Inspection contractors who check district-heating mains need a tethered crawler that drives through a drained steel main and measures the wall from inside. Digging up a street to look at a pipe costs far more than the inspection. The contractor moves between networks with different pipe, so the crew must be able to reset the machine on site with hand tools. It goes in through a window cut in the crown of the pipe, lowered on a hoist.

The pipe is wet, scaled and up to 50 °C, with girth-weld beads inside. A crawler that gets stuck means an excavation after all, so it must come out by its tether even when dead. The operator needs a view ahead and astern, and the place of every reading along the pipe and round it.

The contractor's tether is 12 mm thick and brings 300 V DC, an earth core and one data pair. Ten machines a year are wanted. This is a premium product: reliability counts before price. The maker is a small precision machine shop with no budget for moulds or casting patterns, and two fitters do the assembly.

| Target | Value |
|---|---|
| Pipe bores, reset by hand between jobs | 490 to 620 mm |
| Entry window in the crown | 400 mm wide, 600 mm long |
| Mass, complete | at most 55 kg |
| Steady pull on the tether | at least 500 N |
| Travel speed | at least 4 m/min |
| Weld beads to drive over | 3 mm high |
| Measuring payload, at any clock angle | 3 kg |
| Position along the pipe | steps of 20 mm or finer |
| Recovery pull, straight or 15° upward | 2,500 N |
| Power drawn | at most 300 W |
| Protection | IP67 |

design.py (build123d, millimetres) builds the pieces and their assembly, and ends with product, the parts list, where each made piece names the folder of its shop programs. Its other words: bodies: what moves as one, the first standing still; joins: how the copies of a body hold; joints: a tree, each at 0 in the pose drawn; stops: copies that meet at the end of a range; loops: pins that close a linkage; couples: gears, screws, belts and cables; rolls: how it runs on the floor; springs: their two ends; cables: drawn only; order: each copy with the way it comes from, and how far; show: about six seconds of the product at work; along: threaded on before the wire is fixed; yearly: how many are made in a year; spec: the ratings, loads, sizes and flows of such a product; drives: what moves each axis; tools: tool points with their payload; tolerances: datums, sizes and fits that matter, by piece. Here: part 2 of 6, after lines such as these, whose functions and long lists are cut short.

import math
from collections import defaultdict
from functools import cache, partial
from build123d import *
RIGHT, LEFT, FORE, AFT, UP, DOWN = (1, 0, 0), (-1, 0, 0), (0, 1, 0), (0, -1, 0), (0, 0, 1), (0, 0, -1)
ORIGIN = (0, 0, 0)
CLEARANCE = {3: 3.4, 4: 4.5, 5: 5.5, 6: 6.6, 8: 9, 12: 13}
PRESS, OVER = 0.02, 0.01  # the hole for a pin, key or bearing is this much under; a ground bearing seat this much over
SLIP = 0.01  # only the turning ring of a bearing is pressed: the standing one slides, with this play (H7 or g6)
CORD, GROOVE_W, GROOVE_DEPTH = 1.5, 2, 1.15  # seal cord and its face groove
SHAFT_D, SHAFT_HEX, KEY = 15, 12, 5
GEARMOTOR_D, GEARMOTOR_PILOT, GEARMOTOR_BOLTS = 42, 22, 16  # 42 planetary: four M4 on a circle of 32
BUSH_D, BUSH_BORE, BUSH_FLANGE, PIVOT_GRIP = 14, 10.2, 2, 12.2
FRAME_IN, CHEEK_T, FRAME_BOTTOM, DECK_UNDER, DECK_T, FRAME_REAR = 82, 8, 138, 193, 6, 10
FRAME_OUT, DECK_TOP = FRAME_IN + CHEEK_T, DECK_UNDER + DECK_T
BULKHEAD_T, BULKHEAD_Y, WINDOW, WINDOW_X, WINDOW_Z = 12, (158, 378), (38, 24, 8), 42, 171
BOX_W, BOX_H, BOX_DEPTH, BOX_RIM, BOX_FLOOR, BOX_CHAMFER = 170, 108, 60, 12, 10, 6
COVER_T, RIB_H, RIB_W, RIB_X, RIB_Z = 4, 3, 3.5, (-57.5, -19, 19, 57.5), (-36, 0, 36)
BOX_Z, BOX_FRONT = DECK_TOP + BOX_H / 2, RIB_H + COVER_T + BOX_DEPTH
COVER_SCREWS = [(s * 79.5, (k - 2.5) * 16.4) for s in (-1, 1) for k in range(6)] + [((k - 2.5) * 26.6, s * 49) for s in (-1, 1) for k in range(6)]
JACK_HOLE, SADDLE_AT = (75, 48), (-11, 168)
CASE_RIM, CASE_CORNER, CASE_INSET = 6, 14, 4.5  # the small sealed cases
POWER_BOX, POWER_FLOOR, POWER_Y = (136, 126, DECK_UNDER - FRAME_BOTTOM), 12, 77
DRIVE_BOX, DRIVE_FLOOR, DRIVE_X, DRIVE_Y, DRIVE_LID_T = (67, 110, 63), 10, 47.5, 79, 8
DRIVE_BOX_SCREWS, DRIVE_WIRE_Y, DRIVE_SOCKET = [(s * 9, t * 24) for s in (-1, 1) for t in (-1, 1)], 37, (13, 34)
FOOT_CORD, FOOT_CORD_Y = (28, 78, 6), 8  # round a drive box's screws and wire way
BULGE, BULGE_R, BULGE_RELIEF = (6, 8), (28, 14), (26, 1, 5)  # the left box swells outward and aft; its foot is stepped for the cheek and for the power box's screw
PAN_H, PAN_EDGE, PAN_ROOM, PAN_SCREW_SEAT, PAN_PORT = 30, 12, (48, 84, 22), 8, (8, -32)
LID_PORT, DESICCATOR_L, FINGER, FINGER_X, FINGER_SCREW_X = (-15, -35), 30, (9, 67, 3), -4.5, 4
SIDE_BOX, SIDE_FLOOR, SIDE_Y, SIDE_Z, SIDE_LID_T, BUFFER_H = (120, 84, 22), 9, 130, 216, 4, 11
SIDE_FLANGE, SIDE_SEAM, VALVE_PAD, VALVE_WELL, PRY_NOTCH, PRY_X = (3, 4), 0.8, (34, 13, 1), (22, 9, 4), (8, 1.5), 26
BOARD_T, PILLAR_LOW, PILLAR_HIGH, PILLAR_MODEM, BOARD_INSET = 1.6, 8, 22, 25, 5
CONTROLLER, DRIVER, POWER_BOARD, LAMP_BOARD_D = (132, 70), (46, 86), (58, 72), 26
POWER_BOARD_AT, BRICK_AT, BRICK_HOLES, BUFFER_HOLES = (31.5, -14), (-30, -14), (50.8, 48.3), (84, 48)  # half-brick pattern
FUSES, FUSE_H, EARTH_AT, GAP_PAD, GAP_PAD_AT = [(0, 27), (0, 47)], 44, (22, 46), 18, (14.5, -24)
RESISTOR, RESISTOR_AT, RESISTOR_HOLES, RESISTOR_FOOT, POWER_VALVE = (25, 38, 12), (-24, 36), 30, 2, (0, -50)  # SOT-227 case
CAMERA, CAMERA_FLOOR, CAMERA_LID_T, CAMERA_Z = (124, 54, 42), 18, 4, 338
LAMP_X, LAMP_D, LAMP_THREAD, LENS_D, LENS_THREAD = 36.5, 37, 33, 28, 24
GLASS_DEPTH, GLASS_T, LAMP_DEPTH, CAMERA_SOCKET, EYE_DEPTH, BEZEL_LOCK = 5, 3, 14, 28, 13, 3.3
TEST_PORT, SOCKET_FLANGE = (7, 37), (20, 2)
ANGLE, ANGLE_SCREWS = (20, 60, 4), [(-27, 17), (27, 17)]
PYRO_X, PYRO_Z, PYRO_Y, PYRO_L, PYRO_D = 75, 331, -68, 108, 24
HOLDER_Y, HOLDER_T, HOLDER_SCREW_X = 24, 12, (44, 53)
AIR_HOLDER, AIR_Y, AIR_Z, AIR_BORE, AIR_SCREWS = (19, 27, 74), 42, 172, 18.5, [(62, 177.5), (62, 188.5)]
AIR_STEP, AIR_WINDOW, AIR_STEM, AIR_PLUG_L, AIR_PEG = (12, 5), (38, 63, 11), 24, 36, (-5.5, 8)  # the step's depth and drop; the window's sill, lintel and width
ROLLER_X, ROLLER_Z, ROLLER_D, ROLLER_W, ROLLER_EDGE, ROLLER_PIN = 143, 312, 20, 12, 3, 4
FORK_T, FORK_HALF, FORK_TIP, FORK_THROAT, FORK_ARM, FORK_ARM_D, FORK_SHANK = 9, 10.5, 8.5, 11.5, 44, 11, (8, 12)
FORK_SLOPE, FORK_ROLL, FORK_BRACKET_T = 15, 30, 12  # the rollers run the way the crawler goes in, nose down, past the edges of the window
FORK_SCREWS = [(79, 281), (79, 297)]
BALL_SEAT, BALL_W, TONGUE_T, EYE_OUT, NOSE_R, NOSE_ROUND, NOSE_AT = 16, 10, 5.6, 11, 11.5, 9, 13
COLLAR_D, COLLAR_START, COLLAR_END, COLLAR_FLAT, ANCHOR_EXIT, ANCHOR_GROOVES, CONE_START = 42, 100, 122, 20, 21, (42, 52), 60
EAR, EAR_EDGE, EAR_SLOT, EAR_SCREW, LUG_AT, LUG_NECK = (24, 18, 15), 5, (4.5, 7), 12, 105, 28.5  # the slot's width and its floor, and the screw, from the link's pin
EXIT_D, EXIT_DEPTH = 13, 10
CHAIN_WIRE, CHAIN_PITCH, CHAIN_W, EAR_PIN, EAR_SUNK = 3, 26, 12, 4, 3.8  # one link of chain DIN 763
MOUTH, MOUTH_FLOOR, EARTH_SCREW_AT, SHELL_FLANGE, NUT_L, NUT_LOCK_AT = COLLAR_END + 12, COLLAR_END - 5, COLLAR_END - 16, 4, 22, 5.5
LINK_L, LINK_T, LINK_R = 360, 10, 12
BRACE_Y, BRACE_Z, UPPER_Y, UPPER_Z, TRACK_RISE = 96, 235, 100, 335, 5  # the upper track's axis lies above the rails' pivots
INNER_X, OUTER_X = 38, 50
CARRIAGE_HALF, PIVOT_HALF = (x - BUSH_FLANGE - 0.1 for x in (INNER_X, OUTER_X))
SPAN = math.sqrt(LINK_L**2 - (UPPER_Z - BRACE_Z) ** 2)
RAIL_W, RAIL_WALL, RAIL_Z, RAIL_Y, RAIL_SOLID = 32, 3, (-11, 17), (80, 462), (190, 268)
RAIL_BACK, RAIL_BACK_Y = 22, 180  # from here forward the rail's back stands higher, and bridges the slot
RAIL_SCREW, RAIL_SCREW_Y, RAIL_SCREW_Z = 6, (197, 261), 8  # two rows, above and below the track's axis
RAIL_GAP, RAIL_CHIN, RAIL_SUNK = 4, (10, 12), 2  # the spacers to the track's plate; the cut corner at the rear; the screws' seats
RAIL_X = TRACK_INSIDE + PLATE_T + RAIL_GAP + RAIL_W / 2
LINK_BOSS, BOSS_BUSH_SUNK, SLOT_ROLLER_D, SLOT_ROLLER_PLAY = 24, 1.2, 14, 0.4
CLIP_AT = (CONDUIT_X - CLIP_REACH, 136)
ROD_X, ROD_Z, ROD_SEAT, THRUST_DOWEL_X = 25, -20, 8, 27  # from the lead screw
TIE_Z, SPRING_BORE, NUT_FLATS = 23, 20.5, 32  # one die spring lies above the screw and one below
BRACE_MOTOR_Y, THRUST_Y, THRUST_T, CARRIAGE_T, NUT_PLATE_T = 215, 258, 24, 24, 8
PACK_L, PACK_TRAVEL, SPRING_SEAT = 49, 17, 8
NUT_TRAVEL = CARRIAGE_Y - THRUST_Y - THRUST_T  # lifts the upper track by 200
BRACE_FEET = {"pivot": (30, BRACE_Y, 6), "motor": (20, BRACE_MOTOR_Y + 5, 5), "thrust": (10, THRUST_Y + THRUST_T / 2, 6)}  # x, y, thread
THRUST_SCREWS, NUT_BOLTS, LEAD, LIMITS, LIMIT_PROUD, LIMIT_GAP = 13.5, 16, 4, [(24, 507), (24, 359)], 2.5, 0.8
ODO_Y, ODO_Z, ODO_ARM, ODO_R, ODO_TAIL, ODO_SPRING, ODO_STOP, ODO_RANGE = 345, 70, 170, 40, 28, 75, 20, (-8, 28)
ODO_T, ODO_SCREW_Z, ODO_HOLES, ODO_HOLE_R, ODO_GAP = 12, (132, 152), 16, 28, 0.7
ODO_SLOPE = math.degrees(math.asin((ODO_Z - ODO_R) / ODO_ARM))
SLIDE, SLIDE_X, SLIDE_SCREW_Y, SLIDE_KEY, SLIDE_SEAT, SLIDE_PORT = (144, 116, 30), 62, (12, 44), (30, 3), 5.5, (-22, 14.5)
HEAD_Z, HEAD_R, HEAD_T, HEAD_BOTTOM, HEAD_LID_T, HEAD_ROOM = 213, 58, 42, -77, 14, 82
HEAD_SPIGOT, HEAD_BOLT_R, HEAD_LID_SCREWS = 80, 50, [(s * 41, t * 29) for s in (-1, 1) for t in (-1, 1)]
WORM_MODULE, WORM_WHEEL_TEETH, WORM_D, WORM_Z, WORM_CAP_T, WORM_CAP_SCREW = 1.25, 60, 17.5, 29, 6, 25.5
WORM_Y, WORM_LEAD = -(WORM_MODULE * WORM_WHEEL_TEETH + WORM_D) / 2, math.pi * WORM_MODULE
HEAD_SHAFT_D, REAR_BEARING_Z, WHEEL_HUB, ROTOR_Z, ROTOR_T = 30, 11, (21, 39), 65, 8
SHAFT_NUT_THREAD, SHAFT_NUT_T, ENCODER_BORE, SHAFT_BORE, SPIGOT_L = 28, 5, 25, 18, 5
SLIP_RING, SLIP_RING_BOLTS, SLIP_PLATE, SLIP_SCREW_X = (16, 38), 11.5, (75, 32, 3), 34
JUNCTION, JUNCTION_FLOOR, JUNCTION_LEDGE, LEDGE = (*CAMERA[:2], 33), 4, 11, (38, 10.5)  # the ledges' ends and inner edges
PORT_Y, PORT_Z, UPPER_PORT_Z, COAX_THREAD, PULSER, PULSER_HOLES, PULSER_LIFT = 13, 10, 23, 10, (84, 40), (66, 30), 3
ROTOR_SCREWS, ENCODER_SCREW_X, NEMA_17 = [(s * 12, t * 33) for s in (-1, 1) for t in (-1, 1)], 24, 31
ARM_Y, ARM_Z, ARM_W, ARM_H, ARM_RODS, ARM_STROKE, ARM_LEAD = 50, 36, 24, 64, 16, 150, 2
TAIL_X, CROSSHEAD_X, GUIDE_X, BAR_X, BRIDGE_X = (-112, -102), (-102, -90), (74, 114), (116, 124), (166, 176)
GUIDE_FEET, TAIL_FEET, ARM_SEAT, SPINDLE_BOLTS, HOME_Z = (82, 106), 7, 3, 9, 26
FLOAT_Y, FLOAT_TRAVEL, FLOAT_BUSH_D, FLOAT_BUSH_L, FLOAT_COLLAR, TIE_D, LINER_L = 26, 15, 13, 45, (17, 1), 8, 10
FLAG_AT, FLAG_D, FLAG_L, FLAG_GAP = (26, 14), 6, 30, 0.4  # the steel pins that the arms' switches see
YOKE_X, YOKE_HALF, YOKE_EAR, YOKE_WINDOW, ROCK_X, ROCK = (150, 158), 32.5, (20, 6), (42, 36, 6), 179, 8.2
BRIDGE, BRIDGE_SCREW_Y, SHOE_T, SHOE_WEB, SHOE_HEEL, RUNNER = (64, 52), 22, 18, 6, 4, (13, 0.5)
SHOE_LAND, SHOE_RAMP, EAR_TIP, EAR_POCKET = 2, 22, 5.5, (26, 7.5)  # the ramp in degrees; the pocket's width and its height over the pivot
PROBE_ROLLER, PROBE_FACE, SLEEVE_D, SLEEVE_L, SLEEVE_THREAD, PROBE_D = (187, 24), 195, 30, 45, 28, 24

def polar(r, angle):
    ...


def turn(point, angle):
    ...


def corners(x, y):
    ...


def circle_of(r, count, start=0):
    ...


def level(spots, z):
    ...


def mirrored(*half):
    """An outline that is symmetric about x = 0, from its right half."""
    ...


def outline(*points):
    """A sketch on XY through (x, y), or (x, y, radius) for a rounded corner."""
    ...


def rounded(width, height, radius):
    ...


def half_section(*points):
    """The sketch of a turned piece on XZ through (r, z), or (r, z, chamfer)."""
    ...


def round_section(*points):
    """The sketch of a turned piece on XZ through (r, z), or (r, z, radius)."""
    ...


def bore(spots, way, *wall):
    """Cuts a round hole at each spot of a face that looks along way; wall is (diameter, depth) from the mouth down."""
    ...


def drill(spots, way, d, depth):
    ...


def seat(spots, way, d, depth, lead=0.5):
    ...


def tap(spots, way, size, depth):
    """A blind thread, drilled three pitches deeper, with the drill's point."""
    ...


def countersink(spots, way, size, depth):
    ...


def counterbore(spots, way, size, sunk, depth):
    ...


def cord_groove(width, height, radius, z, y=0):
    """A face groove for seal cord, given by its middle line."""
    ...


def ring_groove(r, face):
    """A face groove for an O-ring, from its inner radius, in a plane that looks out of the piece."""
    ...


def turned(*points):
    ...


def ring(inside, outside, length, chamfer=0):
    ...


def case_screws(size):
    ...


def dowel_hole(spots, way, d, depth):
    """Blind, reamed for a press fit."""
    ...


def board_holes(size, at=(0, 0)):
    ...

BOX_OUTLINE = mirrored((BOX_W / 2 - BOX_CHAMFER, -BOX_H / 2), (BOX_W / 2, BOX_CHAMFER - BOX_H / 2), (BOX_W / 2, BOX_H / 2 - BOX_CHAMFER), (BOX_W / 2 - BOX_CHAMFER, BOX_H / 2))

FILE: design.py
def make_ribbed_cover():
    columns, rows = (-BOX_W, *RIB_X, BOX_W), (-BOX_H, *RIB_Z, BOX_H)
    with BuildPart() as cover:
        extrude(outline(*BOX_OUTLINE), COVER_T + RIB_H, dir=UP)
        with BuildSketch(Plane.XY.offset(COVER_T)):
            for left, right in zip(columns, columns[1:]):
                for low, high in zip(rows, rows[1:]):
                    with Locations(((left + right) / 2, (low + high) / 2)):
                        RectangleRounded(right - left - RIB_W, high - low - RIB_W, 3.5)
        extrude(amount=RIB_H, mode=Mode.SUBTRACT)
        drill(level(COVER_SCREWS, COVER_T), UP, CLEARANCE[3], COVER_T)
        drill(level(corners(*JACK_HOLE), COVER_T), UP, 3, COVER_T)  # M3, to jack the cover off its seal
        bore([(RIB_X[2], RIB_Z[1], COVER_T + RIB_H)], UP, (2, 0), (2, RIB_H), (0, RIB_H + 0.6))
    return cover.part


def case_cord(size):
    return size[0] - CASE_RIM, size[1] - CASE_RIM, CASE_CORNER + CASE_RIM / 2


def sealed_case(size, floor, corner=4, threads=True):
    """A milled case with a groove for seal cord and four corner screws."""
    length, width, height = size
    extrude(rounded(length, width, corner), height, dir=UP)
    extrude(Pos(0, 0, floor) * rounded(length - 2 * CASE_RIM, width - 2 * CASE_RIM, CASE_CORNER), height, dir=UP, mode=Mode.SUBTRACT)
    cord_groove(*case_cord(size), height)
    if threads:
        tap(level(case_screws(size), height), UP, 4, 11.5)
    else:
        drill(level(case_screws(size), height), UP, CLEARANCE[4], height)


def case_lid(size, thickness, over=0, corner=4):
    with BuildPart() as lid:
        extrude(rounded(size[0] + 2 * over, size[1] + 2 * over, corner + over), thickness, dir=UP)
        drill(level(case_screws(size), thickness), UP, CLEARANCE[4], thickness)
    return lid.part


BRICK_SCREWS = [(BRICK_AT[0] + x, BRICK_AT[1] + y) for x, y in corners(BRICK_HOLES[0] / 2, BRICK_HOLES[1] / 2)]
RESISTOR_SCREWS = [(RESISTOR_AT[0], RESISTOR_AT[1] + s * RESISTOR_HOLES / 2) for s in (-1, 1)]


def make_power_box():
    """Its fuses are changed from below, between the drive boxes; its rear screws go in from below too, so that the main box stays on the deck."""
    shift = DRIVE_Y - POWER_Y
    with BuildPart() as box:
        sealed_case(POWER_BOX, POWER_FLOOR)
        bore(level(case_screws(POWER_BOX)[:2], POWER_BOX[2]), UP, (4.8, 0), (4.8, 25), (CLEARANCE[4], 25), (CLEARANCE[4], POWER_BOX[2]))  # drilled from both sides
        tap(level(BRICK_SCREWS + board_holes(POWER_BOARD, POWER_BOARD_AT), POWER_FLOOR), UP, 3, 7)
        tap(level([EARTH_AT, *RESISTOR_SCREWS], POWER_FLOOR), UP, 4, 7.2)
        tap([(s * DRIVE_X + x, shift + y, 0) for s in (-1, 1) for x, y in DRIVE_BOX_SCREWS], DOWN, 4, 7.5)
        drill([(s * DRIVE_X, shift + DRIVE_WIRE_Y, 0) for s in (-1, 1)], DOWN, 13, POWER_FLOOR)
        drill(level(FUSES, 0), DOWN, 16, POWER_FLOOR)  # M16 x 1.5
        drill([(*POWER_VALVE, 0)], DOWN, 8, POWER_FLOOR)  # M8 x 1 for the valve that tests main box, power box and drive boxes as one
        for s, size in ((-1, 12), (1, 16)):
            drill([(s * WINDOW_X, POWER_BOX[1] / 2, WINDOW_Z - FRAME_BOTTOM)], FORE, size, CASE_RIM + 1)  # pitch 1.5, for the gland and the tail's socket
    return box.part


def drive_box():
    sealed_case(DRIVE_BOX, DRIVE_FLOOR)
    tap(level(board_holes(DRIVER), DRIVE_FLOOR), UP, 3, 6.5)
    drill(level(DRIVE_BOX_SCREWS, 0), DOWN, CLEARANCE[4], DRIVE_FLOOR)
    drill([(0, DRIVE_WIRE_Y, 0)], DOWN, 13, DRIVE_FLOOR)
    cord_groove(*FOOT_CORD, GROOVE_DEPTH, FOOT_CORD_Y)
    drill([(s * DRIVE_SOCKET[0], DRIVE_BOX[1] / 2, DRIVE_SOCKET[1]) for s in (-1, 1)], FORE, 16, CASE_RIM + 4)  # M16 x 1


def make_right_drive_box():
    with BuildPart() as box:
        drive_box()
    return box.part


def bulged_outline(over=0):
    x, y = DRIVE_BOX[0] / 2 + 1, DRIVE_BOX[1] / 2
    return outline((-x, -y - BULGE[1], BULGE_R[1]), (x + BULGE[0], -y - BULGE[1], BULGE_R[0]), (x + BULGE[0], y + over), (-x, y + over))


def make_left_drive_box():
    with BuildPart() as box:
        extrude(bulged_outline(), DRIVE_BOX[2], dir=UP)
        drive_box()
        with Locations((BULGE_RELIEF[0] + DRIVE_BOX[0] / 2, 0, 0)):
            Box(DRIVE_BOX[0], 2 * DRIVE_BOX[1], 2 * BULGE_RELIEF[1], mode=Mode.SUBTRACT)
        with Locations((0, -DRIVE_BOX[1], 0)):
            Box(2 * DRIVE_BOX[0], DRIVE_BOX[1], 2 * BULGE_RELIEF[2], mode=Mode.SUBTRACT)
    return box.part


def make_drive_pan():
    """The left box's lid: a rounded sump, which keeps water that gets in away from the boards."""
    with BuildPart() as pan:
        extrude(bulged_outline(1), PAN_H, dir=UP)
        fillet(pan.faces().sort_by(Axis.Z)[-1].edges(), PAN_EDGE)
        extrude(rounded(*PAN_ROOM[:2], 12), PAN_ROOM[2], dir=UP, mode=Mode.SUBTRACT)
        counterbore(level(case_screws(DRIVE_BOX), PAN_H), UP, 4, PAN_H - PAN_SCREW_SEAT, PAN_H)
        drill([(*PAN_PORT, PAN_H)], UP, 16, PAN_H - PAN_ROOM[2])  # M16 x 1.5
    return pan.part


def make_drive_lid():
    """A blade in the notches of its rear edge lifts it off its seal."""
    width, depth = PRY_NOTCH
    with BuildPart() as lid:
        add(case_lid(DRIVE_BOX, DRIVE_LID_T, over=depth))
        for s in (-1, 1):
            extrude(Pos(s * (PRY_X - width / 4), -DRIVE_BOX[1] / 2 - depth) * rounded(width, 2 * depth, 1), DRIVE_LID_T, dir=UP, mode=Mode.SUBTRACT)
        drill([(*LID_PORT, 0)], DOWN, 16, DRIVE_LID_T)  # M16 x 1.5
        tap([(FINGER_X + s * FINGER_SCREW_X, -DRIVE_BOX[1] / 2 - depth, DRIVE_LID_T / 2) for s in (-1, 1)], AFT, 3, 6)
    return lid.part


def make_cable_finger():
    """Hangs from the right lid, and keeps the tail's loop from being drawn under the crawler as it backs out."""
    width, length, thick = FINGER
    top, head = DRIVE_LID_T / 2, FINGER_SCREW_X + 5
    with BuildPart() as finger:
        extrude(outline(*mirrored((width / 2, top - length, 2), (width / 2, -12, 6), (head, -5, 4), (head, top + 1, 2))), thick, dir=UP)
        drill([(s * FINGER_SCREW_X, 0, thick) for s in (-1, 1)], UP, CLEARANCE[3], thick)
    return finger.part


BUFFER_SCREWS = corners(BUFFER_HOLES[0] / 2, BUFFER_HOLES[1] / 2)
SIDE_PORT_Z, PORT_THREAD, PORT_DRILLED, VALVE_AT, VALVE_WAY = 12, 8.5, 11.5, (-17, 5.5), 10


def side_flange():
    proud = SIDE_FLANGE[0]
    return Pos(-proud / 2, 0) * rounded(SIDE_BOX[0] + proud, SIDE_BOX[1] + 2 * proud, 4)


def make_side_box():
    """A flange runs round its mouth, but for the glands' side; the test valve lies in a well in a sunk field."""
    length, _, height = SIDE_BOX
    rear = lambda z: Plane((-length / 2, VALVE_AT[0], z), x_dir=FORE, z_dir=RIGHT)
    with BuildPart() as box:
        extrude(Pos(0, 0, height) * side_flange(), SIDE_FLANGE[1], dir=DOWN)
        sealed_case(SIDE_BOX, SIDE_FLOOR)
        chamfer(box.faces().filter_by(Axis.Z).group_by(Axis.Z)[-1].sort_by(SortBy.AREA)[-1].outer_wire().edges(), SIDE_SEAM)
        extrude(rear(0) * rounded(VALVE_PAD[0], 2 * VALVE_PAD[1], 3.5), VALVE_PAD[2], dir=RIGHT, mode=Mode.SUBTRACT)
        extrude(rear(VALVE_AT[1]) * rounded(*VALVE_WELL[:2], 3.5), VALVE_WELL[2], dir=RIGHT, mode=Mode.SUBTRACT)
        tap([(VALVE_WELL[2] - length / 2, *VALVE_AT)], LEFT, 5, 5)
        drill([(VALVE_WAY - length / 2, VALVE_AT[0], SIDE_FLOOR)], UP, 3, SIDE_FLOOR - VALVE_AT[1])  # from the room to the valve
        tap(level(BUFFER_SCREWS, SIDE_FLOOR), UP, 3, 5.8)
        drill(level(case_screws(SIDE_BOX)[:2], 0), DOWN, CLEARANCE[4], height)
        bore([(length / 2, s * 14, SIDE_PORT_Z) for s in (-1, 1)], RIGHT, (12, 0), (12, PORT_THREAD), (10.5, PORT_THREAD), (10.5, PORT_DRILLED), (0, PORT_DRILLED + 0.3 * 10.5))  # M12 x 1.5
    return box.part


def make_side_lid():
    with BuildPart() as lid:
        extrude(rounded(*(side + 2 * SIDE_FLANGE[0] for side in SIDE_BOX[:2]), 4), SIDE_LID_T, dir=UP)
        chamfer(lid.faces().sort_by(Axis.Z)[0].edges(), SIDE_SEAM)
        countersink(level(case_screws(SIDE_BOX), SIDE_LID_T), UP, 4, SIDE_LID_T)
    return lid.part


def board(size):
    with BuildPart() as bare:
        extrude(rounded(*size, BOARD_INSET), BOARD_T, dir=UP)
        drill(level(board_holes(size), BOARD_T), UP, 3.2, BOARD_T)
    return bare.part


def make_controller_board():
    return board(CONTROLLER)


def make_driver_board():
    return board(DRIVER)


def make_power_board():
    return board(POWER_BOARD)


LAMP_WIRE = 9.5


def make_lamp_board():
    with BuildPart() as bare:
        revolve(half_section((1.6, 0), (LAMP_BOARD_D / 2, 0), (LAMP_BOARD_D / 2, BOARD_T), (1.6, BOARD_T)), Axis.Z)
        drill([(0, LAMP_WIRE, BOARD_T)], UP, 3.2, BOARD_T)
    return bare.part


# ---- Cameras and outside sensors

PORT_FLOOR = GLASS_DEPTH + GLASS_T + GROOVE_DEPTH
PORTS = [(-LAMP_X, LAMP_THREAD), (0, LENS_THREAD), (LAMP_X, LAMP_THREAD)]


def make_camera_housing():
    length, width, _ = CAMERA
    port = lambda thread: [(thread, 0), (thread, GLASS_DEPTH + 1), (thread - 1, GLASS_DEPTH + 1), (thread - 1, PORT_FLOOR)]
    with BuildPart() as housing:
        sealed_case(CAMERA, CAMERA_FLOOR, corner=5)
        bore([(s * LAMP_X, 0, 0) for s in (-1, 1)], DOWN, *port(LAMP_THREAD), (LAMP_BOARD_D + 1, PORT_FLOOR), (LAMP_BOARD_D + 1, LAMP_DEPTH))
        bore([ORIGIN], DOWN, *port(LENS_THREAD), (14, PORT_FLOOR), (14, CAMERA_FLOOR))  # M14 x 1 for the camera
        drill([(s * LAMP_X, 0, CAMERA_FLOOR) for s in (-1, 1)], UP, 3, CAMERA_FLOOR - LAMP_DEPTH)
        drill([(s * LAMP_X, -LAMP_WIRE, CAMERA_FLOOR) for s in (-1, 1)], UP, 3.4, CAMERA_FLOOR - LAMP_DEPTH)
        drill([(length / 2, 0, CAMERA_SOCKET)], RIGHT, 12, CASE_RIM)  # M12 x 1
        tap([(0, -width / 2, EYE_DEPTH)], AFT, 4, 9.5)
        drill([(TEST_PORT[0], width / 2, TEST_PORT[1])], FORE, 3, CASE_RIM)  # M3, for the leak test
        for x, thread in PORTS:
            drill([(x, width / 2, BEZEL_LOCK)], FORE, 3, (width - thread) / 2 + 1)  # a set screw locks each bezel
    return housing.part


def make_camera_lid():
    return case_lid(CAMERA, CAMERA_LID_T, corner=5)


def bezel(outside, thread):
    """Screwed home with a rubber ring tool; it presses the glass onto the O-ring."""
    r = thread / 2
    return turned((outside / 2, 0), (outside / 2, 1.2, 0.3), (outside / 2 - 1.8, 1.2), (r - 2, 0.4), (r - 2, -GLASS_DEPTH), (r, -GLASS_DEPTH, 0.7), (r, -1.6), (r - 0.7, -1.6), (r - 0.7, 0))


def make_lamp_bezel():
    return bezel(LAMP_D, LAMP_THREAD)


def make_lens_bezel():
    return bezel(LENS_D, LENS_THREAD)


def make_camera_angle():
    """A length of aluminium angle; its corner is the origin."""
    foot, upright, wall = ANGLE
    with BuildPart() as angle:
        extrude(Plane.YZ * outline((0, 0), (foot, 0), (foot, wall), (wall, wall), (wall, upright), (0, upright)), CAMERA[0] / 2, both=True)
        drill([(x, 0, CAMERA_Z + z - BOX_Z - BOX_H / 2) for x, z in case_screws(CAMERA)], AFT, CLEARANCE[4], wall)
        drill([(x, y - CAMERA_LID_T, 0) for x, y in ANGLE_SCREWS], DOWN, CLEARANCE[4], wall)
    return angle.part


def make_pyrometer_tube():
    r = PYRO_D / 2 - 0.02
    return turned((11, 0), (12.5, 0, 0.3), (12.5, 4, 0.3), (r, 4), (r, PYRO_L, 0.5), (9, PYRO_L), (9, PYRO_L - 14), (9.5, PYRO_L - 14), (9.5, 3), (11, 3))


HOLDER_FOOT, HOLDER_R = 14, 15


def make_tube_holder():
    base, r = BOX_Z + BOX_H / 2 - PYRO_Z, HOLDER_R
    toe = HOLDER_SCREW_X[0] - PYRO_X - 5
    with BuildPart() as holder:
        extrude(outline((toe, base), (4, base), (r, -12, 6), (r, r + 2, 11), (-r, r + 2, 11), (-r, base + HOLDER_FOOT, 3), (toe, base + HOLDER_FOOT, 2)), HOLDER_T, dir=UP)
        drill([(0, 0, HOLDER_T)], UP, PYRO_D, HOLDER_T)
        drill([(x - PYRO_X, base, HOLDER_T / 2) for x in HOLDER_SCREW_X], AFT, CLEARANCE[4], HOLDER_FOOT)
        drill([(0, r + 2, HOLDER_T / 2)], FORE, 4, 8)
    return holder.part


def make_air_probe_holder():
    """The probe is screwed into the upper step, and its tip hangs in the window, in the pipe's air."""
    (width, depth, height), (step, drop), (sill, lintel, opening) = AIR_HOLDER, AIR_STEP, AIR_WINDOW
    with BuildPart() as holder:
        extrude(outline(*mirrored((width / 2, 0, width / 2 - 0.5), (width / 2, depth, 2))), height, dir=UP)
        with Locations((0, 0, height)):
            Box(2 * width, 2 * step, 2 * drop, mode=Mode.SUBTRACT)
        bore([(0, AIR_BORE, height)], UP, (8, 0), (8, height - lintel), (7, height - lintel), (7, height - sill + 3), (0, height - sill + 3 + 0.3 * 7))  # M8 x 1
        with BuildSketch(Plane.XZ):
            with Locations((width / 2, (sill + lintel) / 2)):
                RectangleRounded(2 * opening, lintel - sill, 3.5)
        extrude(amount=-AIR_BORE, mode=Mode.SUBTRACT)
        counterbore([(-width / 2, y - AIR_Y, z - AIR_Z) for y, z in AIR_SCREWS], LEFT, 4, 4, width)
        dowel_hole([(*AIR_PEG, 0)], DOWN, 4, 7)
    return holder.part


def on_fork(x, z):
    return turn((x - ROLLER_X, z - ROLLER_Z), -FORK_SLOPE)


def make_fork_bracket():
    """The roller's middle is the origin; x runs out along the fork, whose shank is pressed into it."""
    (x, low), (_, high), t = *FORK_SCREWS, FORK_BRACKET_T
    foot = [(*on_fork(x - 6, high + 7), 3), (*on_fork(x - 6, low - 7), 3), (*on_fork(x + 7, low - 7), 3)]
    with BuildPart() as bracket:
        extrude(outline((-FORK_ARM, -t / 2, 1), (-FORK_ARM, t / 2, 1), *foot, (-FORK_ARM - 12, -t / 2 - 1, 7)), t / 2, both=True)
        dowel_hole([(-FORK_ARM, 0, 0)], RIGHT, FORK_SHANK[0], FORK_SHANK[1] + 0.5)
        drill([(*on_fork(*spot), t / 2) for spot in FORK_SCREWS], UP, CLEARANCE[5], t)
    return bracket.part


def make_guard_fork():
    """A turned clevis with two flats. The roller's middle is the origin; z runs out along the arm."""
    h, gap, arm, shank, end = FORK_HALF, ROLLER_W / 2 + 0.5, FORK_ARM_D / 2, FORK_SHANK[0] / 2 + OVER, -FORK_ARM - FORK_SHANK[1]
    with BuildPart() as fork:
        revolve(round_section((0, end), (shank - 0.5, end), (shank, end + 1), (shank, -FORK_ARM), (arm, -FORK_ARM), (arm + 1.5, -28, 20), (h, -15, 12), (h, FORK_TIP, 2), (0, FORK_TIP)), Axis.Z)
        with Locations(*((s * (FORK_T + h) / 2, 0, 0) for s in (-1, 1))):
            Box(h, 3 * h, 2 * FORK_ARM + 1, mode=Mode.SUBTRACT)
        extrude(Plane.YZ * outline(*mirrored((gap, -FORK_THROAT), (gap, FORK_TIP))), h, both=True, mode=Mode.SUBTRACT)
        drill([(0, h, 0)], FORE, ROLLER_PIN - PRESS, 2 * h)
    return fork.part


def make_guard_roller():
    h, r = ROLLER_W / 2, ROLLER_PIN / 2 + 0.05
    with BuildPart() as roller:
        revolve(round_section((r, -h), (ROLLER_D / 2, -h, ROLLER_EDGE), (ROLLER_D / 2, h, ROLLER_EDGE), (r, h)), Axis.Z)
    return roller.part

# ---- Tether anchor: z points aft from the ball in its nose

def make_anchor_body():
    """The tether's socket: its insert sits in the mouth, and the cores leave by the side hole, potted. Its round head is slotted for the lug's eye."""
    r, nose, floor = COLLAR_D / 2, NOSE_R, ANCHOR_EXIT
    grooves = [(nose - depth, z + dz) for z in ANCHOR_GROOVES for depth, dz in ((0, 0), (0.6, 0), (0.6, 2), (0, 2))]
    with BuildPart() as anchor:
        revolve(round_section((0, -nose), (nose, -nose, NOSE_ROUND), (nose, 0), (0, 0)), Axis.Z)
        revolve(half_section(
            (0, 0), (nose, 0), *grooves, (nose, CONE_START), (18, COLLAR_START - 2), (18, COLLAR_START), (r, COLLAR_START, 1), (r, COLLAR_END, 1), (13, COLLAR_END), (13, COLLAR_END + 3), (14, COLLAR_END + 3),
            (14, MOUTH, 1), (10, MOUTH, 0.8), (10, MOUTH_FLOOR), (7, MOUTH_FLOOR), (7, floor), (0, floor - 0.3 * 14)), Axis.Z)
        Box(BALL_W + 0.2, 2 * nose, 2 * NOSE_AT, mode=Mode.SUBTRACT)
        for s in (-1, 1):
            with Locations((s * (COLLAR_FLAT + 2), 0, (COLLAR_START + COLLAR_END) / 2)):
                Box(4, COLLAR_D, 30, mode=Mode.SUBTRACT)
            tap([(s * COLLAR_FLAT, 0, LUG_AT + EAR_SCREW)], (s, 0, 0), 4, 5.9)
            bore([(s * COLLAR_FLAT, 0, LUG_AT)], (s, 0, 0), (EAR_PIN + 0.2, 0), (EAR_PIN + 0.2, 6), (0, 6 + 0.3 * (EAR_PIN + 0.2)))
        drill([(nose, 0, 0)], RIGHT, 8 - PRESS, 2 * nose)
        bore([(nose, 0, ANCHOR_EXIT)], RIGHT, (EXIT_D, 0), (EXIT_D, EXIT_DEPTH), (0, EXIT_DEPTH + 0.3 * EXIT_D))
        drill([(0, r, EARTH_SCREW_AT)], FORE, 4, r)
    return anchor.part


def make_plug_shell():
    """The tether's plug: its aramid is potted in the cone, and the anchor nut draws the flange onto the mouth."""
    nose, r = MOUTH_FLOOR + 2.5 - MOUTH, 9.97
    return turned(
        (7, nose, 0.3), (r, nose, 0.8), (r, -7), (8.8, -7), (8.8, -5), (r, -5), (r, 0), (12.75, 0, 0.3), (12.75, SHELL_FLANGE, 0.3), (9.9, SHELL_FLANGE), (9.9, 11), (8.5, 11), (8.5, 25, 0.5),
        (6.1, 25), (6.1, 14), (4.5, 14), (4.5, 12), (7, -4))


def make_anchor_nut():
    """The plug's coupling nut."""
    lip = MOUTH + SHELL_FLANGE - COLLAR_END
    with BuildPart() as nut:
        revolve(half_section((14, 0, 0.5), (18, 0, 0.5), (18, 9, 0.8), (16.5, 9), (16.5, 15, 0.8), (15, 15), (15, NUT_L, 0.8), (10, NUT_L), (10, lip), (13.25, lip), (13.25, 12.5), (14, 12.5)), Axis.Z)
        drill([(0, 18, NUT_LOCK_AT)], FORE, 3, 6)
    return nut.part


def make_anchor_ear():
    """A clevis block on the collar's flat; x points aft from the pin. The link is laid in the slot, and the pin goes through both and on into the collar."""
    (length, height, width), (gap, floor), front = EAR, EAR_SLOT, -6
    with BuildPart() as ear:
        extrude(Pos(front + length / 2, 0) * rounded(length, height, EAR_EDGE), width, dir=UP)
        chamfer(ear.faces().sort_by(Axis.Z)[-1].edges(), 1)
        with Locations((0, 0, LUG_NECK - COLLAR_FLAT)):
            Box(2 * floor, 2 * height, gap, mode=Mode.SUBTRACT)
        drill([(0, 0, width)], UP, EAR_PIN - PRESS, width)
        counterbore([(EAR_SCREW, 0, width)], UP, 4, EAR_SUNK, width)
    return ear.part


# ---- Brace

def make_rail():
    """x runs forward from the rear pivot; the front pin's rollers run in the slot."""
    (low, high), (start, end), half = RAIL_Z, (y - BRACE_Y for y in RAIL_Y), RAIL_W / 2
    room, step = half - RAIL_WALL, RAIL_BACK_Y - BRACE_Y
    with BuildPart() as rail:
        extrude(Pos(0, 0, low) * outline((start, -half), (end, -half), (end, half), (start, half)), high - low, dir=UP)
        extrude(Pos(0, 0, high) * outline((step, -half), (end, -half), (end, half), (step, half)), RAIL_BACK - high, dir=UP)
        for a, b in ((start - 10, RAIL_SOLID[0] - BRACE_Y), (RAIL_SOLID[1] - BRACE_Y, end - RAIL_WALL)):
            extrude(Pos((a + b) / 2, 0, low) * rounded(b - a, 2 * room, 5.5), high - low - RAIL_WALL, dir=UP, mode=Mode.SUBTRACT)
        extrude(Pos(0, 0, high) * rounded(16, 24, 3.5), RAIL_WALL, dir=DOWN, mode=Mode.SUBTRACT)
        with BuildSketch(Plane.XZ):
            with Locations((SPAN - NUT_TRAVEL / 2, 0)):
                SlotCenterToCenter(NUT_TRAVEL, SLOT_ROLLER_D + 0.15)
            add(outline((start, low), (start + RAIL_CHIN[0], low), (start, low + RAIL_CHIN[1])))
        extrude(amount=half, both=True, mode=Mode.SUBTRACT)
        drill([(0, half, 0)], FORE, 10 - PRESS, RAIL_W)
        for s in (-1, 1):
            counterbore([(y - BRACE_Y, s * half, TRACK_RISE + t * RAIL_SCREW_Z) for y in RAIL_SCREW_Y for t in (-1, 1)], (0, s, 0), RAIL_SCREW, RAIL_SUNK, RAIL_W)
        drill([(CLIP_AT[1] - BRACE_Y, -RAIL_X - CLIP_AT[0], high)], UP, 3, RAIL_WALL)
    return rail.part


def link(*holes):
    """A scissor link, deepest at its middle pivot; holes at the foot, the middle and the top."""
    with BuildPart() as bar:
        with BuildSketch():
            with Locations((0, 0), (LINK_L, 0)):
                Circle(LINK_R)
            add(outline((0, -LINK_R), (LINK_L / 2, -16, 200), (LINK_L, -LINK_R), (LINK_L, LINK_R), (LINK_L / 2, 16, 200), (0, LINK_R)))
        extrude(amount=LINK_T)
        for k, d in enumerate(holes):
            drill([(k * LINK_L / 2, 0, LINK_T)], UP, d, LINK_T)
    return bar.part


def make_outer_link():
    return link(BUSH_D, BUSH_D, 10 - PRESS)


def make_inner_link():
    """The boss at its top fills the rail's channel, and has a bush at each end."""
    with BuildPart() as bar:
        add(link(BUSH_D, 8))
        with BuildSketch():
            with Locations((LINK_L, 0)):
                Circle(LINK_R)
        extrude(amount=LINK_BOSS)
        for z, way in ((0, DOWN), (LINK_BOSS, UP)):
            bore([(LINK_L, 0, z)], way, (18.5, 0), (18.5, BOSS_BUSH_SUNK), (BUSH_D, BOSS_BUSH_SUNK), (BUSH_D, LINK_BOSS))
    return bar.part


CHANNEL = (RAIL_X - RAIL_W / 2 + RAIL_WALL, RAIL_X + RAIL_W / 2 - RAIL_WALL)


def slot_roller(room):
    """Rolls in the rail's slot; its collar fills the room between the rail's wall and the link."""
    r, tread, end = SLOT_ROLLER_D / 2, RAIL_WALL + SLOT_ROLLER_PLAY, RAIL_WALL + room - SLOT_ROLLER_PLAY
    return turned((5.03, SLOT_ROLLER_PLAY, 0.2), (r, SLOT_ROLLER_PLAY, 0.2), (r, tread), (r + 1.5, tread), (r + 1.5, end), (5.03, end))


def make_inner_roller():
    return slot_roller(OUTER_X - CHANNEL[0])


def make_outer_roller():
    return slot_roller(CHANNEL[1] - OUTER_X - LINK_T)


def make_rail_spacer():
    return ring(CLEARANCE[RAIL_SCREW], 13, RAIL_GAP)


STAND = DECK_TOP - BRACE_Z


def make_pivot_block():
    """x is the links' pivot."""
    half, (x, _, size) = PIVOT_HALF, BRACE_FEET["pivot"]
    with BuildPart() as block:
        extrude(outline(*mirrored((half, STAND), (half, LINK_R, 1), (24, LINK_R, 4), (16, -18, 7))), LINK_R, both=True)
        for s in (-1, 1):
            tap([(s * half, 0, 0)], (s, 0, 0), 8, 15)
            tap([(s * x, STAND, 0)], AFT, size, 12)
    return block.part


MOTOR_BRACKET_T = 10


def make_motor_bracket():
    x, _, size = BRACE_FEET["motor"]
    with BuildPart() as bracket:
        extrude(outline(*mirrored((28, STAND, 1), (28, 24, 14))), MOTOR_BRACKET_T, dir=UP)
        drill([ORIGIN], DOWN, GEARMOTOR_PILOT, MOTOR_BRACKET_T)
        drill(level(circle_of(GEARMOTOR_BOLTS, 4, 45), 0), DOWN, CLEARANCE[4], MOTOR_BRACKET_T)
        tap([(s * x, STAND, MOTOR_BRACKET_T / 2) for s in (-1, 1)], AFT, size, 11.5)
    return bracket.part


def make_thrust_block():
    x, _, size = BRACE_FEET["thrust"]
    with BuildPart() as block:
        extrude(outline(*mirrored((35, STAND, 1), (35, -10, 6), (20, 20, 4))), THRUST_T, dir=UP)
        bore([ORIGIN], DOWN, (29, 0), (28, 0.5), (28, 16), (23, 16), (23, THRUST_T))
        tap(level(corners(THRUST_SCREWS, THRUST_SCREWS), 0), DOWN, 4, 8.5)
        seat([(s * ROD_X, ROD_Z, THRUST_T) for s in (-1, 1)], UP, 12, ROD_SEAT)
        tap([(s * x, STAND, THRUST_T / 2) for s in (-1, 1)], AFT, size, 12)
        dowel_hole([(s * THRUST_DOWEL_X, STAND, THRUST_T / 2) for s in (-1, 1)], AFT, 4, 6)
    return block.part


def make_thrust_cap():
    with BuildPart() as cap:
        extrude(rounded(38, 38, 5), 3, dir=UP)
        drill([ORIGIN], DOWN, 23, 3)
        drill(level(corners(THRUST_SCREWS, THRUST_SCREWS), 0), DOWN, CLEARANCE[4], 3)
    return cap.part


def carriage_outline(above_deck):
    """Its keel and its crest back the springs."""
    reach, low = TIE_Z + 10.5, STAND + above_deck
    return outline(*mirrored((13.5, -reach, 3), (19, low, 8), (CARRIAGE_HALF, low, 4), (CARRIAGE_HALF, 14, 6), (15, reach, 4)))


def make_carriage():
    t = CARRIAGE_T
    with BuildPart() as carriage:
        extrude(carriage_outline(4.5), t, dir=UP)
        drill([(0, 0, t)], UP, 18, t)
        seat([(s * ROD_X, ROD_Z, t) for s in (-1, 1)], UP, 14, t)
        with BuildSketch(Plane.XY.offset(t)):
            with Locations(*((0, s * (TIE_Z + SPRING_BORE / 2)) for s in (-1, 1))):
                SlotCenterToCenter(SPRING_BORE, SPRING_BORE, rotation=90)
        extrude(amount=-SPRING_SEAT, mode=Mode.SUBTRACT)
        drill([(0, s * TIE_Z, t) for s in (-1, 1)], UP, 6, t)  # M6 for each spring's tie
        for s in (-1, 1):
            tap([(s * CARRIAGE_HALF, 0, t / 2)], (s, 0, 0), 8, 15)
    return carriage.part


def make_nut_plate():
    """It hangs lower than the carriage, so that the limit switches see it alone."""
    t = NUT_PLATE_T
    with BuildPart() as plate:
        extrude(carriage_outline(LIMIT_PROUD + LIMIT_GAP), t, dir=UP)
        drill([(0, 0, t)], UP, 24.25, t)
        drill([(s * ROD_X, ROD_Z, t) for s in (-1, 1)], UP, 12.3, t)
        drill([(0, s * TIE_Z, t) for s in (-1, 1)], UP, 8.3, t)
        drill(level(circle_of(NUT_BOLTS, 4, 45), t), UP, 4, t)
    return plate.part


# ---- Odometer: x forward and y up, from the arm's hinge

ODO_WHEEL = polar(ODO_ARM, 180 + ODO_SLOPE)
ODO_PIN = polar(ODO_STOP, 180 + ODO_SLOPE + sum(ODO_RANGE) / 2)


def make_odometer_bracket():
    front, low, high = BULKHEAD_Y[1] - ODO_Y, *(z - ODO_Z + s * 10 for z, s in zip(ODO_SCREW_Z, (-1, 1)))
    with BuildPart() as bracket:
        extrude(outline((front, low, 2), (front, high, 2), (front - 22, high, 6), (-8, ODO_TAIL + 8, 10), (-ODO_SPRING - 8, ODO_TAIL + 8, 7), (-ODO_SPRING - 8, ODO_TAIL - 8, 7), (-36, ODO_TAIL - 8, 12), (-31, -16, 10), (12, -16, 10)), ODO_T, dir=UP)
        drill([(0, 0, ODO_T)], UP, 8, ODO_T)
        drill([(*ODO_PIN, ODO_T)], UP, 8 - PRESS, ODO_T)
        drill([(-ODO_SPRING, ODO_TAIL, ODO_T)], UP, 4, ODO_T)
        tap([(front, z - ODO_Z, ODO_T / 2) for z in ODO_SCREW_Z], RIGHT, 5, 9.5)
    return bracket.part


def make_odometer_arm():
    """x points to the wheel."""
    half = (ODO_RANGE[1] - ODO_RANGE[0]) / 2 - 0.4
    with BuildPart() as arm:
        with BuildSketch() as blank:
            add(outline((-14, -14, 13), (ODO_ARM + 13, -13, 12), (ODO_ARM + 13, 13, 12), (-14, 14, 13)))
            SlotCenterPoint(turn((0, ODO_TAIL / 2), -180 - ODO_SLOPE), turn((0, ODO_TAIL), -180 - ODO_SLOPE), 14)
            fillet([corner for corner in blank.vertices() if math.hypot(corner.X, corner.Y) < ODO_STOP and math.isclose(abs(turn((corner.X, corner.Y), 180 + ODO_SLOPE)[0]), 7, abs_tol=0.01)], 3.5)
            SlotArc(Edge.make_three_point_arc(*(polar(ODO_STOP, k * half) for k in (-1, 0, 1))), 8.3, mode=Mode.SUBTRACT)
        extrude(amount=LINK_T)
        drill([(0, 0, LINK_T)], UP, BUSH_D, LINK_T)
        drill([(ODO_ARM, 0, LINK_T)], UP, 8, LINK_T)
        drill([(ODO_ARM - ODO_HOLE_R, 0, LINK_T)], UP, 8, LINK_T)  # M8 x 1 for the encoder
        drill([(*turn((0, ODO_TAIL), -180 - ODO_SLOPE), LINK_T)], UP, 4, LINK_T)
    return arm.part


def make_odometer_wheel():
    """It runs on a bush of its own; the encoder counts its holes."""
    with BuildPart() as wheel:
        revolve(half_section((BUSH_D / 2, 0, 0.3), (ODO_R, 0, 2), (ODO_R, LINK_T, 2), (BUSH_D / 2, LINK_T, 0.3)), Axis.Z)
        drill(level(circle_of(ODO_HOLE_R, ODO_HOLES), LINK_T), UP, 6, LINK_T)
    return wheel.part


# ---- Head

SLIDE_SCREWS = [(s * SLIDE_X, y) for s in (-1, 1) for y in SLIDE_SCREW_Y]


def make_head_slide():
    """The flange for exchangeable heads: 80 H7, six M6 on a circle of 100, one dowel. It shuts the gearbox's back, and holds the head's sockets."""
    (width, height, t), (side_y, port_z) = SLIDE, SLIDE_PORT
    with BuildPart() as slide:
        extrude(rounded(width, height, 4), t, dir=UP)
        with Locations(ORIGIN):
            Box(SLIDE_KEY[0] - 0.1, height, 2 * SLIDE_KEY[1] - 1)
        bore([(0, 0, t)], UP, (HEAD_SPIGOT + 1, 0), (HEAD_SPIGOT, 0.5), (HEAD_SPIGOT, SLIDE_SEAT), (HEAD_SPIGOT - 2, SLIDE_SEAT), (HEAD_SPIGOT - 2, t - 5))
        ring_groove(43, Plane.XY.offset(t))
        counterbore(level(circle_of(HEAD_BOLT_R, 6), 0), DOWN, 6, 9, t)
        bore([(0, HEAD_BOLT_R, t)], UP, (6.1, 0), (6.1, 12), (0, 12 + 0.3 * 6.1))
        tap(level(SLIDE_SCREWS, 0), DOWN, 8, 17.5)
        bore([(0, -height / 2, port_z)], AFT, (16, 0), (16, 10), (15, 10), (15, 22))  # pitch 1
        bore([(-width / 2, side_y, port_z)], LEFT, (12, 0), (12, 10), (11, 10), (11, 48))
    return slide.part


def make_slip_ring_plate():
    length, width, t = SLIP_PLATE
    with BuildPart() as plate:
        with BuildSketch():
            Circle(length / 2)
            Rectangle(length, width, mode=Mode.INTERSECT)
        extrude(amount=t)
        drill([ORIGIN], DOWN, SLIP_RING[0] + 0.2, t)
        drill(level(circle_of(SLIP_RING_BOLTS, 3), 0), DOWN, 3, t)
        drill([(s * SLIP_SCREW_X, 0, 0) for s in (-1, 1)], DOWN, CLEARANCE[3], t)
    return plate.part


def make_head_housing():
    t, r, floor = HEAD_T, HEAD_R, REAR_BEARING_Z + 7
    with BuildPart() as housing:
        extrude(outline(*mirrored((r, HEAD_BOTTOM, 2), (r, r, r))), t, dir=UP)
        revolve(half_section((0, 0), (0, -SPIGOT_L), (HEAD_SPIGOT / 2 - 0.02, -SPIGOT_L), (HEAD_SPIGOT / 2 - 0.02, 0)), Axis.Z)
        depth = t - floor
        bore([(0, 0, t)], UP, (HEAD_ROOM + 1, 0), (HEAD_ROOM, 0.5), (HEAD_ROOM, depth), (43, depth), (42 + SLIP, depth + 0.5), (42 + SLIP, depth + 7), (39, depth + 7), (39, depth + 12))
        drill([(0, 0, -SPIGOT_L)], DOWN, 58, 11)
        tap([(s * SLIP_SCREW_X, 0, -SPIGOT_L) for s in (-1, 1)], DOWN, 3, 6)
        tap([(s * ENCODER_SCREW_X, 0, 6) for s in (-1, 1)], DOWN, 3, 6)
        tap(level(circle_of(HEAD_BOLT_R, 6), 0), DOWN, 6, 10.5)
        dowel_hole([(0, HEAD_BOLT_R, 0)], DOWN, 6, 10)
        tap(level(HEAD_LID_SCREWS, t), UP, 4, 8.5)
        for s in (-1, 1):
            bore([(s * r, WORM_Y, WORM_Z)], (s, 0, 0), (23, 0), (22 + SLIP, 0.5), (22 + SLIP, r))
            tap([(s * r, WORM_Y + k * WORM_CAP_SCREW, WORM_Z) for k in (-1, 1)], (s, 0, 0), 4, 7.5)
    return housing.part


def make_head_lid():
    t, r = HEAD_LID_T, HEAD_ROOM / 2 - 0.03
    with BuildPart() as lid:
        revolve(half_section((21 + SLIP / 2, -2.5, 0.5), (r, -2.5, 0.5), (r, 0), (55, 0), (55, t, 1), (22, t, 0.5), (22, 9), (19, 9), (19, 7), (21 + SLIP / 2, 7)), Axis.Z)
        ring_groove(43, Plane(ORIGIN, z_dir=DOWN))
        counterbore(level(HEAD_LID_SCREWS, t), UP, 4, 5, t)
    return lid.part


def make_head_shaft():
    r, shoulder, flange, nut = (HEAD_SHAFT_D + OVER) / 2, HEAD_T + 7, HEAD_T + HEAD_LID_T + 1, REAR_BEARING_Z - SHAFT_NUT_T
    tail, crest = ENCODER_BORE / 2, SHAFT_NUT_THREAD / 2
    with BuildPart() as shaft:
        revolve(half_section(
            (SHAFT_BORE / 2, -2, 0.5), (tail, -2, 0.8), (tail, nut - 0.5), (crest, nut - 0.5, 0.7), (crest, nut + 4), (crest - 0.8, nut + 4), (crest - 0.8, nut + 6), (r, nut + 6, 0.5),
            (r, shoulder), (17, shoulder, 0.5), (17, flange), (42, flange, 0.5), (42, ROTOR_Z, 0.5), (16.9, ROTOR_Z), (16.9, ROTOR_Z + 3, 0.5), (SHAFT_BORE / 2, ROTOR_Z + 3, 0.5)), Axis.Z)
        ring_groove(20.6, Plane.XY.offset(ROTOR_Z))
        drill(level(ROTOR_SCREWS, ROTOR_Z), UP, 5, ROTOR_Z - flange)
        with BuildSketch(Plane((HEAD_SHAFT_D / 2 - 3, 0, sum(WHEEL_HUB) / 2), x_dir=UP, z_dir=RIGHT)):
            SlotOverall(16, KEY - PRESS)
        extrude(amount=KEY, mode=Mode.SUBTRACT)
    return shaft.part


def make_shaft_nut():
    with BuildPart() as nut:
        add(ring(SHAFT_NUT_THREAD, 36, SHAFT_NUT_T, 0.4))
        drill(level(circle_of(16.2, 2), 0), DOWN, 2, 3)  # for a pin spanner
    return nut.part


def make_wheel_spacer():
    return ring(HEAD_SHAFT_D + 0.1, 33.5, 3)


def worm_plate(width):
    extrude(rounded(width, 2 * WORM_CAP_SCREW + 10, 5), WORM_CAP_T, dir=UP)
    drill([(0, s * WORM_CAP_SCREW, 0) for s in (-1, 1)], DOWN, CLEARANCE[4], WORM_CAP_T)


def make_stepper_plate():
    """NEMA 17: four M3 at 31, pilot 22."""
    with BuildPart() as plate:
        worm_plate(42)
        bore([(0, 0, WORM_CAP_T)], UP, (22.1, 0), (22.1, 2.5), (16, 2.5), (16, WORM_CAP_T))
        countersink(level(corners(NEMA_17 / 2, NEMA_17 / 2), 0), DOWN, 3, WORM_CAP_T)
    return plate.part


def make_worm_cap():
    with BuildPart() as cap:
        worm_plate(26)
        drill([ORIGIN], DOWN, 16, 1)
    return cap.part


ARM_FEET = [(x, ARM_Y) for x in GUIDE_FEET] + [(sum(TAIL_X) / 2, ARM_Y + s * TAIL_FEET) for s in (-1, 1)]


def make_rotor_plate():
    t, long, wide = ROTOR_T, GUIDE_X[1], ARM_Y + ARM_W / 2 + 2
    with BuildPart() as plate:
        extrude(rounded(2 * long, 2 * wide, 4), t, dir=UP)
        with BuildSketch():
            with Locations((-86, 0), (86, 0)):
                RectangleRounded(34, 56, 8)
            Circle(17)
        extrude(amount=t, mode=Mode.SUBTRACT)
        countersink(level(ROTOR_SCREWS, t), UP, 5, t)
        drill(level(case_screws(CAMERA) + [(s * x, s * y) for s in (-1, 1) for x, y in ARM_FEET], t), UP, CLEARANCE[4], t)
    return plate.part


PULSER_SCREWS, PULSER_TOP = corners(PULSER_HOLES[0] / 2, PULSER_HOLES[1] / 2), JUNCTION_LEDGE + PULSER_LIFT + BOARD_T
PULSER_PLUGS = dict(bus=(0, -16), probe=(38, 0))
JUNCTION_PORTS = dict(probe=(0, PORT_Z, COAX_THREAD), camera=(PORT_Y, PORT_Z, 8), motor=(-PORT_Y, PORT_Z, 8), switch=(PORT_Y, UPPER_PORT_Z, 8))  # y, z and thread (pitch 1) at its +x end


def make_pulser_board():
    with BuildPart() as bare:
        extrude(rounded(*PULSER, BOARD_INSET), BOARD_T, dir=UP)
        drill(level(PULSER_SCREWS, BOARD_T), UP, 3.2, BOARD_T)
    return bare.part


def make_rotor_junction():
    """A sealed box under the front camera, whose lid shuts it. The pulser board stands on its ledges, and the slip ring's leads come up between them."""
    (x, y), (long, wide) = LEDGE, (side / 2 - CASE_RIM - 0.5 for side in JUNCTION[:2])
    well = outline(*mirrored((x, -y, 3), (x, -wide, 3.5), (long, -wide, CASE_CORNER - 0.5), (long, wide, CASE_CORNER - 0.5), (x, wide, 3.5), (x, y, 3)))
    with BuildPart() as box:
        sealed_case(JUNCTION, JUNCTION_LEDGE, corner=5, threads=False)
        extrude(Pos(0, 0, JUNCTION_FLOOR) * well, JUNCTION_LEDGE - JUNCTION_FLOOR, dir=UP, mode=Mode.SUBTRACT)
        tap(level(PULSER_SCREWS, JUNCTION_LEDGE), UP, 3, 7)
        drill([ORIGIN], DOWN, SHAFT_BORE, JUNCTION_FLOOR)
        ring_groove(20.6, Plane(ORIGIN, z_dir=DOWN))
        for s in (-1, 1):
            for across, z, size in JUNCTION_PORTS.values():
                drill([(s * JUNCTION[0] / 2, s * across, z)], (s, 0, 0), size, 2 * CASE_RIM)
    return box.part


# ---- Probe arms: z runs out along the arm, y away from the rotor plate, from the spindle

ARM_ROD_SPOTS = [(0, -ARM_RODS), (0, ARM_RODS)]


def length_of(span):
    return span[1] - span[0]


def arm_block(span, top):
    extrude(outline(*mirrored((ARM_W / 2, -ARM_Z), (ARM_W / 2, top, 4))), length_of(span), dir=UP)


def make_tail_block():
    t = length_of(TAIL_X)
    with BuildPart() as block:
        arm_block(TAIL_X, HOME_Z + FLAG_D)
        drill([ORIGIN], DOWN, 9, t)
        countersink([(0, s * SPINDLE_BOLTS, t) for s in (-1, 1)], UP, 3, t)
        drill([(0, HOME_Z, 0)], DOWN, 5, t)  # M5 x 0.5 for the home switch
        tap([(s * TAIL_FEET, -ARM_Z, t / 2) for s in (-1, 1)], AFT, 4, 9.5)
    return block.part


def make_guide_block():
    t = length_of(GUIDE_X)
    with BuildPart() as block:
        arm_block(GUIDE_X, ARM_H - ARM_Z)
        seat(level(ARM_ROD_SPOTS, t), UP, 12, t)
        seat(level(ARM_ROD_SPOTS, 0), DOWN, 12, 1)
        tap([(0, -ARM_Z, x - GUIDE_X[0]) for x in GUIDE_FEET], AFT, 4, 9.5)
    return block.part


def make_crosshead():
    t = length_of(CROSSHEAD_X)
    with BuildPart() as crosshead:
        extrude(outline(*mirrored((ARM_W / 2, -ARM_RODS - 9, 4), (ARM_W / 2, HOME_Z + FLAG_D, 4))), t, dir=UP)
        drill([(0, HOME_Z, t)], UP, FLAG_D - PRESS, t)
        drill([(0, 0, t)], UP, 14, t)  # M14 x 1 for the nut
        seat(level(ARM_ROD_SPOTS, t), UP, 10, ARM_SEAT)
        countersink(level(ARM_ROD_SPOTS, 0), DOWN, 5, t)
    return crosshead.part


PROBE_SPRING_D, PROBE_SPRING_WIRE = 16.3, 1.2
BAR_HALF, BUSH_TAIL, SPRING_FOOT = ARM_RODS + 9, YOKE_X[0] - FLOAT_TRAVEL - FLOAT_BUSH_L, BAR_X[1] + FLOAT_COLLAR[1]
FLOAT_SWITCH = (FLAG_AT[0] - ARM_Y, FLAG_AT[1] + FLAG_D / 2 + FLAG_GAP, sum(BAR_X) / 2)  # the middle of its face


def make_probe_bar():
    """Reaches from the rods to the rotor's centre line, at x = -ARM_Y; the float's switch looks in from its edge at the flag's way."""
    t, end, x = length_of(BAR_X), -ARM_Y - FLOAT_Y - 10, FLOAT_SWITCH[0]
    with BuildPart() as bar:
        extrude(outline((ARM_W / 2, -BAR_HALF, 4), (ARM_W / 2, BAR_HALF, 4), (x - 8, BAR_HALF, 10), (end, 9, 8), (end, -9, 8), (-ARM_W / 2, -BAR_HALF, 10)), t, dir=UP)
        seat(level(ARM_ROD_SPOTS, 0), DOWN, 10, ARM_SEAT)
        countersink(level(ARM_ROD_SPOTS, t), UP, 5, t)
        drill([(-ARM_Y, 0, t)], UP, 14, t)
        seat([(-ARM_Y + s * FLOAT_Y, 0, t) for s in (-1, 1)], UP, FLOAT_BUSH_D, t, lead=0.3)
        drill([(x, FLAG_AT[1], t)], UP, FLAG_D + 2, t)
        drill([(x, BAR_HALF, t / 2)], FORE, 5, BAR_HALF - FLAG_AT[1])  # M5 x 0.5
    return bar.part


def make_float_bush():
    """Guides a tie of the yoke in a liner at each end; its collar seats the spring, and its ends are the float's stops."""
    r, (collar, thick), bar = FLOAT_BUSH_D / 2, FLOAT_COLLAR, [x - BUSH_TAIL for x in BAR_X]
    return turned(
        (TIE_D / 2 + 1, 0, 0.3), (r - 0.1, 0, 0.3), (r - 0.1, bar[0]), (r + PRESS, bar[0] + 1), (r + PRESS, bar[1]), (collar / 2, bar[1]), (collar / 2, bar[1] + thick),
        (r, bar[1] + thick), (r, FLOAT_BUSH_L, 0.3), (TIE_D / 2 + 1, FLOAT_BUSH_L, 0.3))


YOKE_INSIDE = BRIDGE[1] / 2 + SHOE_WEB + 0.2


def make_yoke():
    """The holder rocks on two pins in its ears, close to the wall, so that both rollers bear."""
    t, (ear_w, ear_t), pivot = length_of(YOKE_X), YOKE_EAR, ROCK_X - YOKE_X[0]
    with BuildPart() as yoke:
        extrude(rounded(2 * YOKE_HALF, 2 * (YOKE_INSIDE + ear_t), 6), t, dir=UP)
        extrude(rounded(*YOKE_WINDOW), t, dir=UP, mode=Mode.SUBTRACT)
        for s in (-1, 1):
            extrude(Pos(0, s * (YOKE_INSIDE + ear_t / 2)) * rounded(ear_w, ear_t, 0), pivot + EAR_TIP, dir=UP)
            drill([(0, s * (YOKE_INSIDE + ear_t), pivot)], (0, s, 0), 5 - PRESS, ear_t)
        drill([(s * FLOAT_Y, 0, t) for s in (-1, 1)], UP, 6, t)  # M6 for the ties
        drill([(*FLAG_AT, t)], UP, FLAG_D - PRESS, t)
    return yoke.part


def make_bridge():
    t = length_of(BRIDGE_X)
    with BuildPart() as bridge:
        extrude(rounded(*BRIDGE, 2), t, dir=UP)
        drill([(0, 0, t)], UP, SLEEVE_D, t)  # M30 x 1
        for s in (-1, 1):
            tap([(k * BRIDGE_SCREW_Y, s * BRIDGE[1] / 2, t / 2) for k in (-1, 1)], (0, s, 0), 3, 7)
    return bridge.part


def make_probe_shoe():
    """A side plate of the probe holder; y runs out from the bridge's inner face. Its runner stands proud of the probe and takes over a seam from the roller,
    and its long ramp lifts the holder over girth welds. The yoke's ear lies under the ramp, in a pocket."""
    out, across, pivot, crown = PROBE_ROLLER[0] - BRIDGE_X[0], PROBE_ROLLER[1], ROCK_X - BRIDGE_X[0], PROBE_FACE + RUNNER[1] - BRIDGE_X[0]
    drop = (SHOE_T - SHOE_LAND) * math.tan(math.radians(SHOE_RAMP))
    with BuildPart() as shoe:
        extrude(outline(*mirrored((BRIDGE[0] / 2, -SHOE_HEEL, 3), (BRIDGE[0] / 2, out + 4.2, 5), (RUNNER[0], crown, 10))), SHOE_T, dir=UP)
        extrude(Plane.YZ * outline((crown, SHOE_LAND), (crown, SHOE_T), (crown - drop, SHOE_T)), BRIDGE[0], both=True, mode=Mode.SUBTRACT)
        extrude(Pos(0, 0, SHOE_WEB) * rounded(EAR_POCKET[0], 2 * (pivot + EAR_POCKET[1]), 3.5), SHOE_T, dir=UP, mode=Mode.SUBTRACT)
        bore([(s * across, out, 0) for s in (-1, 1)], DOWN, (5, 0), (5, SHOE_WEB), (4.8, SHOE_WEB), (4.8, SHOE_WEB + 1), (0, SHOE_WEB + 1 + 0.3 * 4.8))
        drill([(0, pivot, SHOE_WEB)], UP, 5.1, SHOE_WEB)
        counterbore([(s * BRIDGE_SCREW_Y, length_of(BRIDGE_X) / 2, SHOE_T) for s in (-1, 1)], UP, 3, SHOE_T - SHOE_WEB, SHOE_T)
    return shoe.part


def make_probe_roller():
    body, end = BRIDGE[1] / 2 - 0.2, BRIDGE[1] / 2 + SHOE_WEB - 0.5
    return turned(*((r, z, c) for z, r, c in ((-end, 0, 0), (-end, 2.45, 0.4), (-body, 2.45, 0), (-body, 8, 1), (body, 8, 1), (body, 2.45, 0), (end, 2.45, 0.4), (end, 0, 0))))


def make_probe_sleeve():
    """M30 x 1 outside, behind a bevelled nose that guards the probe's edge; turning it sets the probe's gap."""
    r, thread = SLEEVE_D / 2, SLEEVE_THREAD
    return turned((6, 0), (r, 0, 0.7), (r, thread), (r - 0.7, thread), (r - 0.7, SLEEVE_L, 1.4), (PROBE_D / 2 + 0.05, SLEEVE_L, 0.3), (PROBE_D / 2 + 0.05, 6), (6, 6))


def make_lock_ring():
    with BuildPart() as nut:
        revolve(half_section((SLEEVE_D / 2, 0), (19, 0, 0.5), (19, 5, 0.5), (SLEEVE_D / 2, 5)), Axis.Z)
        for x, y in circle_of(19, 4):
            bore([(x, y, 2.5)], (x, y, 0), (2.5, 0), (2.5, 2), (0, 2.75))  # for a hook spanner
    return nut.part


# ---- Bought parts, drawn simply to their sizes

def hexagon(across, z, height):
    return Solid.extrude(Pos(0, 0, z) * outline(*circle_of(across / math.sqrt(3), 6)), (0, 0, height))
